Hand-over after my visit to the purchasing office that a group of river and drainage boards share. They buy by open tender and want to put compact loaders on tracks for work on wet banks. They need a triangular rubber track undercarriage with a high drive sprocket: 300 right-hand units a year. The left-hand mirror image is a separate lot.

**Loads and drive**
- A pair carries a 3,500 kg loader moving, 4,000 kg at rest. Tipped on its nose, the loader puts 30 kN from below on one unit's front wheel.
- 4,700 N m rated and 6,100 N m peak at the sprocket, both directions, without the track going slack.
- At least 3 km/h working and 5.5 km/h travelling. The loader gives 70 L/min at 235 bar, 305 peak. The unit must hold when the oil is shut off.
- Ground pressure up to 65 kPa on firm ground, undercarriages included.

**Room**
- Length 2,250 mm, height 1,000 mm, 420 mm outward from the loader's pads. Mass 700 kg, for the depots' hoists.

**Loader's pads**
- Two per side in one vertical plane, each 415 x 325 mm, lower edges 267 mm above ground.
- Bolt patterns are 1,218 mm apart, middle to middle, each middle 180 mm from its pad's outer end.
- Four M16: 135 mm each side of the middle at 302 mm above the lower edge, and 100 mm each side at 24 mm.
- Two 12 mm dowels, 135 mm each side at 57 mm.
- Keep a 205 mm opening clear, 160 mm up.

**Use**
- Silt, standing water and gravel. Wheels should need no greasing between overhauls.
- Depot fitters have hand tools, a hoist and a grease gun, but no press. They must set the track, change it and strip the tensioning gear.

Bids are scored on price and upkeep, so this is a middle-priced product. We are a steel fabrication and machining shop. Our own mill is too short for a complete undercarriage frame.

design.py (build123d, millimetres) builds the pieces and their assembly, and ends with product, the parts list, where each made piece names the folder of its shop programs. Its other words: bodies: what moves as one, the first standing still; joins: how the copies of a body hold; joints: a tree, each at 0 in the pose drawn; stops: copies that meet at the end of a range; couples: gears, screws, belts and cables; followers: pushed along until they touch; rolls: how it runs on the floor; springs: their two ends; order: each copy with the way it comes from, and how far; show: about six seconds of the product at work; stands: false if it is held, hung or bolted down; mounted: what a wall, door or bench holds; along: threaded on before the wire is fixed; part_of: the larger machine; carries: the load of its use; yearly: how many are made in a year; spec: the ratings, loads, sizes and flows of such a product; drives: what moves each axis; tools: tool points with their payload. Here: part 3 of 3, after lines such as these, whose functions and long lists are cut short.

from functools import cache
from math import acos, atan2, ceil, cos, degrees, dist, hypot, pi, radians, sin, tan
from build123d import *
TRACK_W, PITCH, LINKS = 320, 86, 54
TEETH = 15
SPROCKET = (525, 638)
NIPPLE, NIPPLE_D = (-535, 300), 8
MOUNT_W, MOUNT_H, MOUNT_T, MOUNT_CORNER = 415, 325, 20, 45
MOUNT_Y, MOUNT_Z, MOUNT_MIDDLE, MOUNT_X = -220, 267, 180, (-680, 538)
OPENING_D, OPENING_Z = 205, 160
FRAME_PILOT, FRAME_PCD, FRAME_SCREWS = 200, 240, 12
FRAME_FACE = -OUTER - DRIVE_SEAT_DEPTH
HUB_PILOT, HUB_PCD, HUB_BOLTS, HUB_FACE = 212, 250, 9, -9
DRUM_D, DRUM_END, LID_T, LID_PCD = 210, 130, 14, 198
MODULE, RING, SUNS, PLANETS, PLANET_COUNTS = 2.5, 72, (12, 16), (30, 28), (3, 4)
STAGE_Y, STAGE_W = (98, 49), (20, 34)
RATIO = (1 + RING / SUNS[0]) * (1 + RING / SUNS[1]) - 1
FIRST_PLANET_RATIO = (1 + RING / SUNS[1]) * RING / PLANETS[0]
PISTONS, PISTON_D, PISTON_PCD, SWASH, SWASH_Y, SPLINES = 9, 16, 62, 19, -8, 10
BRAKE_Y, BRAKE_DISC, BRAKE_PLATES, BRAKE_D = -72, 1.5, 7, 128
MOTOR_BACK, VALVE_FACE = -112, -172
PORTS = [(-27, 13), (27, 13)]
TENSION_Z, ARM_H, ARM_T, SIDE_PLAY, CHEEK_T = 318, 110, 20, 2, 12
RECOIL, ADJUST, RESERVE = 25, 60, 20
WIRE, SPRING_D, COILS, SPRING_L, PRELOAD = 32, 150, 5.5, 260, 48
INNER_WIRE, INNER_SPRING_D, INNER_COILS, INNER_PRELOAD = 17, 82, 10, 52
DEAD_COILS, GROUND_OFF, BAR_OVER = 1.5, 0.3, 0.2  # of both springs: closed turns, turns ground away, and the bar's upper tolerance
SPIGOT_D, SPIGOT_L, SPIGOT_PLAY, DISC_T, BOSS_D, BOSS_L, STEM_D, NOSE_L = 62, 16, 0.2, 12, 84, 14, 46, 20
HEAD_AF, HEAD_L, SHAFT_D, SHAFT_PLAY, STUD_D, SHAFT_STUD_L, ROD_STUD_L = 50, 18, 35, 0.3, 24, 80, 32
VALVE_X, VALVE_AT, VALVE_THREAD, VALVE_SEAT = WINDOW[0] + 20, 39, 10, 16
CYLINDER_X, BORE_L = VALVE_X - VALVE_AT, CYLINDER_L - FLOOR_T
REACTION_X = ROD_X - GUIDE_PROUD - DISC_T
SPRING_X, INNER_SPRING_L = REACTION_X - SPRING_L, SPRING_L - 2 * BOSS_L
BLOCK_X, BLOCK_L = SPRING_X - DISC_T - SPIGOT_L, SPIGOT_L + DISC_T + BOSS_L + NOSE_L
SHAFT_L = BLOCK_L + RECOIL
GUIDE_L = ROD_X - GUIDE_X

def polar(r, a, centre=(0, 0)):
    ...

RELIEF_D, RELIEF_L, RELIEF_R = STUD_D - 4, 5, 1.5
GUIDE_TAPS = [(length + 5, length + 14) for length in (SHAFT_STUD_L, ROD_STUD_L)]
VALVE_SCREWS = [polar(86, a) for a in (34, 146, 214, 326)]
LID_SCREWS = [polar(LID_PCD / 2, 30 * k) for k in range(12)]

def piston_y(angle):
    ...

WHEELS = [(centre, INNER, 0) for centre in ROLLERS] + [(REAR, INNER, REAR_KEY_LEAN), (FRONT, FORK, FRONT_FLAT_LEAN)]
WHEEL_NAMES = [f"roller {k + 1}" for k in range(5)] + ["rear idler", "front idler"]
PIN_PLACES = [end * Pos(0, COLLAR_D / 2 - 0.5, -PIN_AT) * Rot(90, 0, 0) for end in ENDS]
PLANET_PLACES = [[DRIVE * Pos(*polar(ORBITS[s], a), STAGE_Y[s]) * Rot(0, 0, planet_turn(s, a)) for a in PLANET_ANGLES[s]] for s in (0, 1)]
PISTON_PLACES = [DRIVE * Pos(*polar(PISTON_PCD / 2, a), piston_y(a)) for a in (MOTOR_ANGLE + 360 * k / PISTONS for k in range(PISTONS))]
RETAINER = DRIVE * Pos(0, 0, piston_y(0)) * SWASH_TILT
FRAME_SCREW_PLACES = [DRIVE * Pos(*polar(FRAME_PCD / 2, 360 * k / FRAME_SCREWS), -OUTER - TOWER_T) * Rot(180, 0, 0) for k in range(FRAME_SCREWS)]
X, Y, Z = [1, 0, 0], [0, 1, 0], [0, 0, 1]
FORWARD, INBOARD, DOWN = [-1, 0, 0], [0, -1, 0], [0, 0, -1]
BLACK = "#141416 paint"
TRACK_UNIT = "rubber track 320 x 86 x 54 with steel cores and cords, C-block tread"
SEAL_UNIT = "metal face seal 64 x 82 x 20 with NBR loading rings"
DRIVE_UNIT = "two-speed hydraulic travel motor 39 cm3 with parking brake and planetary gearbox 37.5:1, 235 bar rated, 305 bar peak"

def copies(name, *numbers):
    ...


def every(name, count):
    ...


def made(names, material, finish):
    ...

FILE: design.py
def recoil_spring(wire, outside, free, coils, hand, grams):
    """From a spring maker, who sets it solid before he tests its load, so it takes no set in use. Hot-coiled bar has a shear modulus of 78.5 GPa.
    Its ends and solid length are those of EN 13906-1 for hot-coiled springs, and its diameters are held to DIN 2096."""
    rate, total = 78500 * wire ** 4 / (8 * (outside - wire) ** 3 * coils), coils + DEAD_COILS
    solid = ceil((total - GROUND_OFF) * (wire + BAR_OVER))
    return {"bought": f"track recoil spring {wire} x {outside} x {free}, {coils} active coils, {total:g} in all, solid at {solid} at most, {hand}-hand, {rate:.0f} N/mm, "
                      "52CrMoV4 at 50 HRC, hot coiled, ends ground, shot peened, preset, fitted load within 4%", "material": "spring steel", "finish": "#8a1c14 paint", "grams": grams}


def thread(male, d, pitch, start, end):
    return {"male": male, "d": d, "pitch": pitch, "from": list(start), "to": list(end)}


def put(names, way=None, travel=0):
    names = [names] if isinstance(names, str) else names
    return {"put": names, "from": way, "travel": travel} if way else {"put": names}


def hinge(name, on, centre, y=0):
    return {"name": name, "type": "hinge", "on": on, "moves": name, "at": [centre[0], y, centre[1]], "axis": Y}


def axis_of(place):
    return place.position.X, place.position.Z


def wheel_parts(k):
    """The turning shell of wheel k, its axle, and the numbers of its outboard and inboard end."""
    shell = [f"Roller half-{k + 1}", f"Roller spigot half-{k + 1}"] if k < 5 else ["Rear idler-1" if k == 5 else "Front idler-1"]
    return shell, f"Axle-{k + 1}" if k < 6 else "Idler axle-1", (2 * k + 1, 2 * k + 2)


def seals(*numbers):
    return copies("Face seal", *numbers) + copies("Loading ring", *numbers)


def wheel_steps(k):
    shell, spindle, ends = wheel_parts(k)
    steps = [put(shell[0])] + [put(other, INBOARD, 30) for other in shell[1:]]
    steps += [put(f"Bush-{n}", way, 70) for n, way in zip(ends, (Y, INBOARD))] + [put(spindle, Y, 170)]
    for n, way in zip(ends, (Y, INBOARD)):
        outward = [round(v, 4) for v in -PIN_PLACES[n - 1].z_axis.direction]
        steps += [put(seals(2 * n), way, 45), put(f"O-ring-{n}", way, 25), put(f"@collar {n}", way, 45), put(f"Collar pin-{n}", outward, 40)]
    steps.append(put(f"Oil plug-{k + 1}", Y, 70))  # after the closed wheel has been evacuated, leak tested and filled with SAE 30 oil through the axle
    collars = [{"group": f"collar {n}", "steps": [put(f"Collar-{n}"), put(seals(2 * n - 1), way, 25)]} for n, way in zip(ends, (INBOARD, Y))]
    return [*collars, {"group": WHEEL_NAMES[k], "steps": steps}]


def bolt_steps(wheels):
    return [put([f"{name}-{2 * k + n}" for k in wheels], way, 50) for n, way in ((1, Y), (2, INBOARD)) for name in ("Axle washer", "Axle bolt")]


def frame_screw_steps(name):
    """From the lowest up; those behind the mounting plate come in over its upper edge."""
    steps = []
    for n, place in sorted(enumerate(FRAME_SCREW_PLACES, 1), key=lambda screw: screw[1].position.Z):
        x, z, clear = place.position.X - SPROCKET[0], place.position.Z, MOUNT_Z + MOUNT_H + 20
        steps.append(put(f"{name}-{n}", INBOARD, 150) if z > clear else
                     {"put": [f"{name}-{n}"], "path": [[0, -46, 0], [(125 if x > -1 else -125) - x, 0, 0], [0, 0, clear - z], [0, -120, 0]]})
    return steps


DRIVE_PARTS = {  # count, grams and finish
    "Drive housing": (1, 17000, BLACK), "Valve block": (1, 8700, BLACK), "Port plug": (1, 48, "zinc steel"), "Valve plate": (1, 165, "bronze"),
    "Cylinder block": (1, 2180, "steel"), "Motor piston": (PISTONS, 94, "steel"), "Swash plate": (1, 1340, "steel"), "Motor shaft": (1, 870, "steel"),
    "Slipper": (PISTONS, 14, "bronze"), "Slipper retainer": (1, 55, "steel"), "Retainer pivot": (1, 95, "steel"), "Pivot spring": (1, 13, "blackened steel"),
    "Rocker ball": (2, 11, "steel"), "Control piston": (1, 27, "steel"), "Small brake seal": (1, 1.7, "black rubber"), "Large brake seal": (1, 1.8, "black rubber"),
    "Front inner ring": (1, 70, "steel"), "Front outer ring": (1, 60, "steel"), "Rear inner ring": (1, 37, "steel"), "Rear outer ring": (1, 32, "steel"),
    "Brake plate": (BRAKE_PLATES, 75, "steel"), "Brake disc": (BRAKE_PLATES - 1, 71, "bronze"), "Brake piston": (1, 1030, "steel"), "Brake spring": (1, 190, "blackened steel"),
    "Bearing cone": (2, 1400, "steel"), "Bearing cup": (2, 950, "steel"), "Bearing nut": (1, 725, "blackened steel"),
    "Fixed drive seal": (1, 280, "cast iron"), "Turning drive seal": (1, 280, "cast iron"), "Painted port plug": (1, 48, BLACK), "Valve block screw": (4, 52, BLACK), "Lid screw": (12, 8, BLACK),
    "Drive hub": (1, 17000, BLACK), "Drive lid": (1, 3550, BLACK), "Planet carrier": (1, 1450, "steel"),
    "First planet": (3, 600, "steel"), "First needle cage": (3, 25, "brass"), "Second planet": (4, 675, "steel"), "Second needle cage": (4, 55, "brass"),
    "Post ring": (4, 92, "steel"), "Shaft seal": (1, 9, "black rubber")}

pieces = {
    **made(["Inboard wall", "Outboard wall", "Roof", "Nose cap", "Spine", "Front facet", "Nose plate", "Rear facet", "Hood end", "Bulkhead", "Tie plate", "Upper guide plate",
            "Lower guide plate", "Corner guide", "Nose end", "Nose tie", "Axle key", "Tower", "Gusset", "Rear gusset", "Idler guard", "Guard", "Rear bracket", "Bracket rib",
            "Front bracket", "Bracket web", "Yoke arm", "Yoke cheek", "Yoke deck", "Cross plate", "Thrust plate", "Service cover"], "structural steel S355", BLACK),
    **made(["Slide rail"], "wear steel 450 HB", BLACK),
    **made(["Front mount", "Rear mount", "Ledge"], "structural steel S355", "#b3a266 paint"),
    **made(["Roller half", "Roller spigot half"], "steel C45", BLACK),
    **made(["Rear idler", "Front idler", "Sprocket"], "alloy steel 42CrMo4", BLACK),
    # Bar of 42CrMo4 comes quenched and tempered.
    **made(["Axle", "Idler axle"], "alloy steel 42CrMo4", "steel"),
    **made(["Spring shaft", "Thrust cap"], "alloy steel 42CrMo4", "blackened steel"),
    **made(["Collar", "Sliding block", "Spring guide", "Reaction plate", "Grease cylinder"], "steel C45", "blackened steel"),
    **made(["Piston rod"], "steel C45", "chrome"),
    "Recoil spring": recoil_spring(WIRE, SPRING_D, SPRING_L + PRELOAD, COILS, "right", 15200),
    "Inner spring": recoil_spring(INNER_WIRE, INNER_SPRING_D, INNER_SPRING_L + INNER_PRELOAD, INNER_COILS, "left", 4000),
    "Track": {"bought": TRACK_UNIT, "material": "rubber NR", "finish": "#2c2e32 rubber", "grams": 64000},
    "Track skeleton": {"bought": TRACK_UNIT, "material": "steel", "finish": "blackened steel", "grams": 70000},
    "Bush": {"bought": "flanged bimetal bush 45 x 53 x 32 with oil grooves", "material": "phosphor bronze", "finish": "bronze", "grams": 175},  # bronze on a steel back
    "Face seal": {"bought": SEAL_UNIT, "material": "cast iron", "finish": "cast iron", "grams": 60},
    "Loading ring": {"bought": SEAL_UNIT, "material": "rubber NBR", "finish": "black rubber", "grams": 10},
    "Collar pin": {"bought": "spring pin ISO 8752 6 x 32", "material": "spring steel", "finish": "blackened steel", "grams": 4.4},
    "Rod seal": {"bought": "polyurethane rod seal 60 x 70 x 7, 400 bar", "material": "TPU", "finish": "blue plastic", "grams": 8},
    "Wiper": {"bought": "polyurethane rod wiper 60 x 68 x 5, lip 8 high", "material": "TPU", "finish": "blue plastic", "grams": 5},
    "Guide ring": {"bought": "split fabric guide ring 60 x 63 x 9.8", "material": "phenolic laminate", "finish": "#6b4a2b plastic", "grams": 3.5, "flexible": True},
    "Clocking pin": {"bought": "spring pin ISO 8752 10 x 28", "material": "spring steel", "finish": "blackened steel", "grams": 10.5},
    "Grease nipple": {"bought": "grease nipple DIN 71412 A M8 x 1", "material": "steel", "finish": "zinc steel", "grams": 4.5, "threads": [thread(True, NIPPLE_D, 1, (0, 0, 0), (0, 0, -5.5))]},
    "Grease valve": {"bought": "track adjuster grease valve M14 x 1.5, 19 mm hexagon", "material": "steel", "finish": "zinc steel", "grams": 50,
                     "threads": [thread(True, 14, 1.5, (0, 0, 2), (0, 0, -VALVE_THREAD))]},
    # Bolts and cap screws are of class 10.9. All screws and the two M24 studs are set in thread locker.
    **{name: {"bought": size} for name, size in {
        "Axle bolt": "ISO4017 M20x45", "Axle washer": "ISO7089 M20", "Drive screw": "ISO4762 M16x45", "Drive washer": "ISO7089 M16", "Sprocket bolt": "ISO4017 M16x40",
        "Cover bolt": "ISO4017 M8x12", "Ledge screw": "ISO4762 M10x20", "Block screw": "ISO4026 M8x8", "Keeper screw": "ISO4026 M8x20",
        "Oil plug": "ISO4026 M10x10", "O-ring": "ORING 35x3"}.items()},
    **{name: {"bought": DRIVE_UNIT, "material": "rubber NBR" if "rubber" in finish else "steel", "finish": finish, "grams": grams} for name, (_, grams, finish) in DRIVE_PARTS.items()}}
for name in ("Drive screw", "Ledge screw"):
    pieces[name]["finish"] = "zinc steel"
pieces["Drive housing"]["threads"] = [
    *[thread(False, 16, 2, (*p, FRAME_FACE), (*p, -68)) for p in (polar(FRAME_PCD / 2, 360 * k / FRAME_SCREWS) for k in range(FRAME_SCREWS))],
    *[thread(False, 12, 1.75, (*p, MOTOR_BACK), (*p, MOTOR_BACK + 30)) for p in VALVE_SCREWS], thread(True, 130, 2, (0, 0, 27), (0, 0, 48))]
pieces["Drive hub"]["threads"] = [
    *[thread(False, 16, 2, (*p, HUB_FACE), (*p, -32)) for p in (polar(HUB_PCD / 2, 360 * k / HUB_BOLTS) for k in range(HUB_BOLTS))],
    *[thread(False, 6, 1, (*p, DRUM_END), (*p, DRUM_END - 22)) for p in LID_SCREWS]]
pieces["Valve block"]["threads"] = [thread(False, 22, 1.5, (*p, VALVE_FACE), (*p, VALVE_FACE + 14)) for p in PORTS]
pieces["Bearing nut"]["threads"] = [thread(False, 130, 2, (0, 0, 28), (0, 0, 42))]
for name, d, pitch, length in (("Port plug", 22, 1.5, 12), ("Painted port plug", 22, 1.5, 12), ("Valve block screw", 12, 1.75, 40), ("Lid screw", 6, 1, 25)):
    pieces[name]["threads"] = [thread(True, d, pitch, (0, 0, 0), (0, 0, -length))]
pieces["Spring shaft"]["threads"] = [thread(True, STUD_D, 3, (0, 0, SHAFT_L + RELIEF_L), (0, 0, SHAFT_L + SHAFT_STUD_L))]
pieces["Spring guide"]["threads"] = [thread(False, STUD_D, 3, (0, 0, 0), (0, 0, GUIDE_TAPS[0][0])), thread(False, STUD_D, 3, (0, 0, GUIDE_L), (0, 0, GUIDE_L - GUIDE_TAPS[1][0]))]
pieces["Piston rod"]["threads"] = [thread(True, STUD_D, 3, (0, 0, -RELIEF_L), (0, 0, -ROD_STUD_L))]

bodies = {
    "frame": ["Inboard wall-1"],
    "sprocket": ["Drive hub-1", "Drive lid-1", "Turning drive seal-1", *every("Lid screw", 12), "Sprocket-1", *every("Bearing cup", 2), *every("Sprocket bolt", HUB_BOLTS),
                 *every("Drive washer", FRAME_SCREWS + HUB_BOLTS)[FRAME_SCREWS:]],
    "motor": ["Motor shaft-1", "Cylinder block-1", "Front inner ring-1", "Rear inner ring-1", "Retainer pivot-1", "Pivot spring-1", *every("Brake disc", BRAKE_PLATES - 1)],
    "retainer": ["Slipper retainer-1"],
    "carrier": ["Planet carrier-1"],
    **{f"piston {n}": [f"Motor piston-{n}"] for n in range(1, PISTONS + 1)},
    **{f"slipper {n}": [f"Slipper-{n}"] for n in range(1, PISTONS + 1)},
    **{f"{stage.lower()} planet {n}": [f"{stage} planet-{n}", f"{stage} needle cage-{n}"] for stage, count in zip(("First", "Second"), PLANET_COUNTS) for n in range(1, count + 1)},
    "adjuster": ["Piston rod-1", "Reaction plate-1", "Spring guide-1", "Spring shaft-1"],
    "yoke": [*every("Yoke arm", 2), *every("Yoke cheek", 2), "Yoke deck-1", "Cross plate-1", "Thrust plate-1", "Keeper screw-1", "Thrust cap-1", "Sliding block-1", "Block screw-1",
             "Idler axle-1", "Oil plug-7", *seals(25, 27), *[c for name in ("Collar", "Collar pin", "O-ring", "Axle washer", "Axle bolt") for c in copies(name, 13, 14)]],
    **{name: [*wheel_parts(k)[0], *copies("Bush", 2 * k + 1, 2 * k + 2), *seals(4 * k + 2, 4 * k + 4)] for k, name in enumerate(WHEEL_NAMES)}}

INBOARD_GUIDES, OUTBOARD_GUIDES = ["Lower guide plate-2", "Upper guide plate-1"], ["Lower guide plate-1", "Corner guide-1"]
CROSS_MEMBERS = ["Bulkhead-1", "Nose tie-1", *every("Tie plate", 2)]
WELDS = {  # MAG fillet welds
    "Inboard wall-1": ["Roof-1", "Front facet-1", "Rear facet-1", "Hood end-1", "Tower-1", "Rear gusset-1", "Guard-1", "Rear bracket-1", "Bracket rib-1", "Front bracket-1",
                       "Bracket web-1", *every("Gusset", 3), *CROSS_MEMBERS, *INBOARD_GUIDES, *copies("Axle key", *range(2, 13, 2))],
    "Outboard wall-1": ["Roof-1", "Spine-1", "Nose cap-1", *CROSS_MEMBERS, *OUTBOARD_GUIDES, *copies("Axle key", *range(1, 13, 2))],
    "Roof-1": ["Spine-1", "Hood end-1", "Rear gusset-1", *every("Gusset", 3)],
    "Spine-1": ["Front facet-1", "Rear facet-1", "Hood end-1", "Slide rail-1"],
    "Front facet-1": ["Rear facet-1", "Nose plate-1"],
    "Nose end-1": ["Upper guide plate-1", "Inboard wall-1", "Spine-1", "Front facet-1"],
    "Nose tie-1": every("Lower guide plate", 2),
    "Rear gusset-1": ["Idler guard-1"],
    "Guard-1": ["Tower-1", "Rear bracket-1", "Rear mount-1"],
    "Rear bracket-1": ["Bracket rib-1", "Rear mount-1"],
    "Front bracket-1": ["Bracket web-1", "Front mount-1"],
    "Bracket web-1": ["Front mount-1"],
    **{f"Yoke arm-{n}": ["Yoke deck-1", "Cross plate-1", "Thrust plate-1", f"Yoke cheek-{n}"] for n in (1, 2)},
    "Yoke deck-1": ["Cross plate-1", "Thrust plate-1"],
    **{f"Roller half-{n}": [f"Roller spigot half-{n}"] for n in range(1, 6)}}
joins = [[a, b, "weld"] for a, others in WELDS.items() for b in others] + [["Reaction plate-1", "Spring guide-1", "press"], ["Clocking pin-1", "Grease cylinder-1", "press"]]
joins += [[name, "Motor shaft-1", "press"] for name in ("Front inner ring-1", "Rear inner ring-1")]
joins += [[name, "Drive housing-1", "press"] for name in every("Post ring", PLANET_COUNTS[1])]
joins += [[f"{stage} needle cage-{n}", f"{stage} planet-{n}", "press"] for stage, count in zip(("First", "Second"), PLANET_COUNTS) for n in range(1, count + 1)]
for k in range(len(WHEELS)):
    shell, spindle, ends = wheel_parts(k)
    for n, seat in zip(ends, (shell[0], shell[-1])):
        joins += [[f"Bush-{n}", seat, "press"], [f"Collar-{n}", spindle, "press"], [f"Collar pin-{n}", f"Collar-{n}", "press"],
                  [f"Loading ring-{2 * n - 1}", f"Collar-{n}", "press"], [f"Loading ring-{2 * n}", seat, "press"]]

joints = [
    hinge("sprocket", "frame", SPROCKET), hinge("motor", "frame", SPROCKET), hinge("carrier", "frame", SPROCKET, STAGE_Y[1]),
    *[hinge(f"first planet {n + 1}", "carrier", axis_of(place), STAGE_Y[0]) for n, place in enumerate(PLANET_PLACES[0])],
    *[hinge(f"second planet {n + 1}", "frame", axis_of(place), STAGE_Y[1]) for n, place in enumerate(PLANET_PLACES[1])],
    *[{"name": f"piston {n + 1}", "type": "slide", "on": "motor", "moves": f"piston {n + 1}", "at": list(place.position), "axis": Y,
       "range": [piston_y(-90) - place.position.Y - 0.5, piston_y(90) - place.position.Y + 0.5]} for n, place in enumerate(PISTON_PLACES)],
    {"name": "retainer", "type": "hinge", "on": "frame", "moves": "retainer", "at": list(RETAINER.position), "axis": list(RETAINER.z_axis.direction)},
    *[hinge(f"slipper {n}", f"piston {n}", axis_of(place), place.position.Y) for n, place in enumerate(PISTON_PLACES, 1)],
    # Grease, shut in by the valve's ball, holds the adjuster. Its range ends at the taut new track; the rod has RESERVE more for stretch
    {"name": "adjuster", "type": "slide", "on": "frame", "moves": "adjuster", "at": [CYLINDER_X, 0, TENSION_Z], "axis": FORWARD, "range": [-ADJUST, 0], "holds_by": "load"},
    {"name": "recoil", "type": "slide", "on": "adjuster", "moves": "yoke", "at": [BLOCK_X, 0, TENSION_Z], "axis": X, "range": [0, RECOIL]},
    *[hinge(name, "yoke" if name == "front idler" else "frame", wheel[0]) for name, wheel in zip(WHEEL_NAMES, WHEELS)]]

couples = [
    *[{"follows": f"first planet {n}", "drive": "sprocket", "ratio": FIRST_PLANET_RATIO, "between": [f"First planet-{n}", "Drive hub-1"], "unit": True} for n in (1, 2, 3)],
    *[{"follows": f"second planet {n}", "drive": "sprocket", "ratio": RING / PLANETS[1], "between": [f"Second planet-{n}", "Drive hub-1"], "unit": True} for n in (1, 2, 3, 4)],
    {"follows": "carrier", "drive": "second planet 1", "ratio": -PLANETS[1] / SUNS[1], "between": ["Planet carrier-1", "Second planet-1"], "unit": True},
    {"follows": "motor", "drive": "first planet 1", "ratio": -RATIO / FIRST_PLANET_RATIO, "between": ["Motor shaft-1", "First planet-1"], "unit": True},
    {"follows": "retainer", "drive": "motor", "ratio": 1, "between": ["Slipper retainer-1", "Retainer pivot-1"], "unit": True},
    *[{"follows": f"slipper {n}", "drive": "retainer", "ratio": -1, "between": [f"Slipper-{n}", "Slipper retainer-1"], "unit": True} for n in range(1, PISTONS + 1)],
    *[{"follows": WHEEL_NAMES[k], "drive": "sprocket", "between": [wheel_parts(k)[0][0], "Sprocket-1"], "belt": "Track skeleton-1"} for k in (5, 6)],
    *[{"follows": WHEEL_NAMES[k], "drive": "front idler", "between": [wheel_parts(k)[0][1], "Front idler-1"], "belt": "Track-1"} for k in range(5)]]

order = [
    put("Inboard wall-1"),
    put([*copies("Axle key", *range(2, 13, 2)), *INBOARD_GUIDES], Y, 30),
    put(CROSS_MEMBERS, Y, 30),
    put("Nose end-1", Z, 60), put("Tower-1", INBOARD, 30),
    {"group": "outboard side", "steps": [put("Outboard wall-1"), put([*copies("Axle key", *range(1, 13, 2)), *OUTBOARD_GUIDES], INBOARD, 100)]},
    put("@outboard side", Y, 100), put("Roof-1", Z, 400),
    put("Spine-1", Z, 400), put("Hood end-1", Z, 400), put(every("Gusset", 3), Z, 400), put("Rear gusset-1", Y, 200), put("Idler guard-1", X, 30),
    put("Front facet-1", Z, 100), put("Rear facet-1", Z, 100), put("Nose plate-1", Z, 100), put("Slide rail-1", Z, 100), put("Nose cap-1", Y, 120),
    put("Guard-1", INBOARD, 40), put("Rear bracket-1", INBOARD, 120), put("Bracket rib-1", INBOARD, 120), put("Front bracket-1", INBOARD, 30), put("Bracket web-1", INBOARD, 120),
    put(["Front mount-1", "Rear mount-1"], INBOARD, 30),
    *[step for k in range(len(WHEELS)) for step in wheel_steps(k)],
    *[put("@" + name, DOWN, 260) for name in WHEEL_NAMES[:6]], *bolt_steps(range(6)), put("Grease nipple-1", Y, 10), put("Grease nipple-2", INBOARD, 10),
    {"group": "cylinder", "steps": [
        put("Grease cylinder-1"), put("Clocking pin-1", X, 30), put("Guide ring-2", FORWARD, 60), put("Rod seal-1", FORWARD, 35), put("Guide ring-1", FORWARD, 25),
        put("Wiper-1", FORWARD, 15), put("Grease valve-1", Y, 30)]},
    {"group": "tensioner", "steps": [
        put("Spring guide-1"), *[put(name, FORWARD, SPRING_L + 10) for name in ("Reaction plate-1", "Inner spring-1", "Recoil spring-1")],
        put("Sliding block-1", FORWARD, 40), put("Spring shaft-1", FORWARD, 190), put("Thrust cap-1", FORWARD, 40), put("Block screw-1", DOWN, 15),
        put("Piston rod-1", X, 40), put("@cylinder", X, 100)]},
    {"group": "fork", "steps": [
        put("Yoke deck-1"), put(["Cross plate-1", "Thrust plate-1"], DOWN, 30), put("Yoke arm-1", Y, 30), put("Yoke arm-2", INBOARD, 30), put("Yoke cheek-1", Y, 30),
        put("Yoke cheek-2", INBOARD, 30), put("@front idler", FORWARD, 300), *bolt_steps([6]), put("@tensioner", X, 120), put("Keeper screw-1", DOWN, 45)]},
    put("@fork", FORWARD, 800),  # idler, yoke and tensioner go in and come out as one through the nose; only the track keeps them in
    put([c for name, (count, _, _) in DRIVE_PARTS.items() for c in every(name, count)], Y, 300),
    *frame_screw_steps("Drive washer"), *frame_screw_steps("Drive screw"),
    put("Sprocket-1", Y, 170), put(every("Drive washer", FRAME_SCREWS + HUB_BOLTS)[FRAME_SCREWS:], Y, 10), put(every("Sprocket bolt", HUB_BOLTS), Y, 45),
    {"put": ["Track-1", "Track skeleton-1"], "in_place": "wound"},  # the endless track is levered over the wheels with the idler drawn back
    put("Service cover-1", Y, 20), put(every("Cover bolt", 2), Y, 20), put(every("Ledge", 2), DOWN, 20), put(every("Ledge screw", 6), DOWN, 25)]

product = {
    "name": "High-drive rubber track undercarriage, right-hand unit",
    "yearly": 300,
    "part_of": "compact track loader",
    "pieces": pieces, "bodies": bodies, "joins": joins, "joints": joints, "couples": couples, "order": order,
    "followers": [{"joint": f"piston {n}", "between": [f"Slipper-{n}", "Swash plate-1"], "toward": 1} for n in range(1, PISTONS + 1)],
    "stops": [{"joint": "adjuster", "at": -ADJUST, "between": ["Piston rod-1", "Grease cylinder-1"]}, {"joint": "adjuster", "at": 0, "between": ["Front idler-1", "Track skeleton-1"]},
              {"joint": "recoil", "at": 0, "between": ["Sliding block-1", "Spring shaft-1"]}, {"joint": "recoil", "at": RECOIL, "between": ["Sliding block-1", "Spring guide-1"]}],
    "rolls": {"along": FORWARD, "wheels": []},  # it runs on its track and no wheel meets the floor
    "springs": [{"copy": name, "from": ["adjuster", [REACTION_X - boss, 0, TENSION_Z]], "to": ["yoke", [SPRING_X + boss, 0, TENSION_Z]]}
                for name, boss in (("Recoil spring-1", 0), ("Inner spring-1", BOSS_L))],
    # No cables, boards or sensors. The loader feeds 70 L/min to the two plugged M22 ports, for 45 rpm at full torque, or 80 rpm (6 km/h) in the second speed; the small
    # plugged ports take the case drain and the speed pilot. Centring the loader's valve stops the drive: the counterbalance spool shuts and the spring closes the brake.
    "drives": [{"joint": "sprocket", "by": ["Drive housing-1", "Cylinder block-1"], "rated": 4700, "peak": 6100, "speed": 270, "brake": True}],
    "show": [{"move": {"adjuster": -ADJUST}, "seconds": 0.5}, {"move": {"adjuster": 0}, "seconds": 0.7},
             {"move": {"sprocket": -360, "roll": TEETH * PITCH}, "seconds": 2.5, "steady": True}, {"move": {"recoil": RECOIL}, "seconds": 0.3}, {"move": {"recoil": 0}, "seconds": 0.3},
             {"move": {"sprocket": 0, "roll": 0}, "seconds": 2, "steady": True}],
    # The unit has no tool; each mounting plate carries a quarter of the 3,500 kg loader
    "tools": [{"on": f"{name} mount-1", "at": [x, MOUNT_Y, MOUNT_Z + OPENING_Z], "payload_kg": 875} for name, x in zip(("Front", "Rear"), MOUNT_X)],
    "stands": False, "mounted": ["Front mount-1", "Rear mount-1"],
    "carries": [{"on": every("Axle", 6), "newtons": 19600, "way": Z}],  # the ground under one side of 4,000 kg
    "spec": {"grams": 610000, "size": [2010, None, 880], "loads": [{"joint": "sprocket", "newton_metres": 6100}, {"in": "Grease cylinder-1", "bar": 400},  # the springs at their stop
                                                                  {"on": "Idler axle-1", "newtons": 30000, "way": Z}],  # the loader tipped onto its nose
             "mates": [["Tower-1", f"PCD {FRAME_PCD}"], ["Sprocket-1", f"PCD {HUB_PCD}"], ["Front mount-1", "M16"], ["Rear mount-1", "M16"]]}}
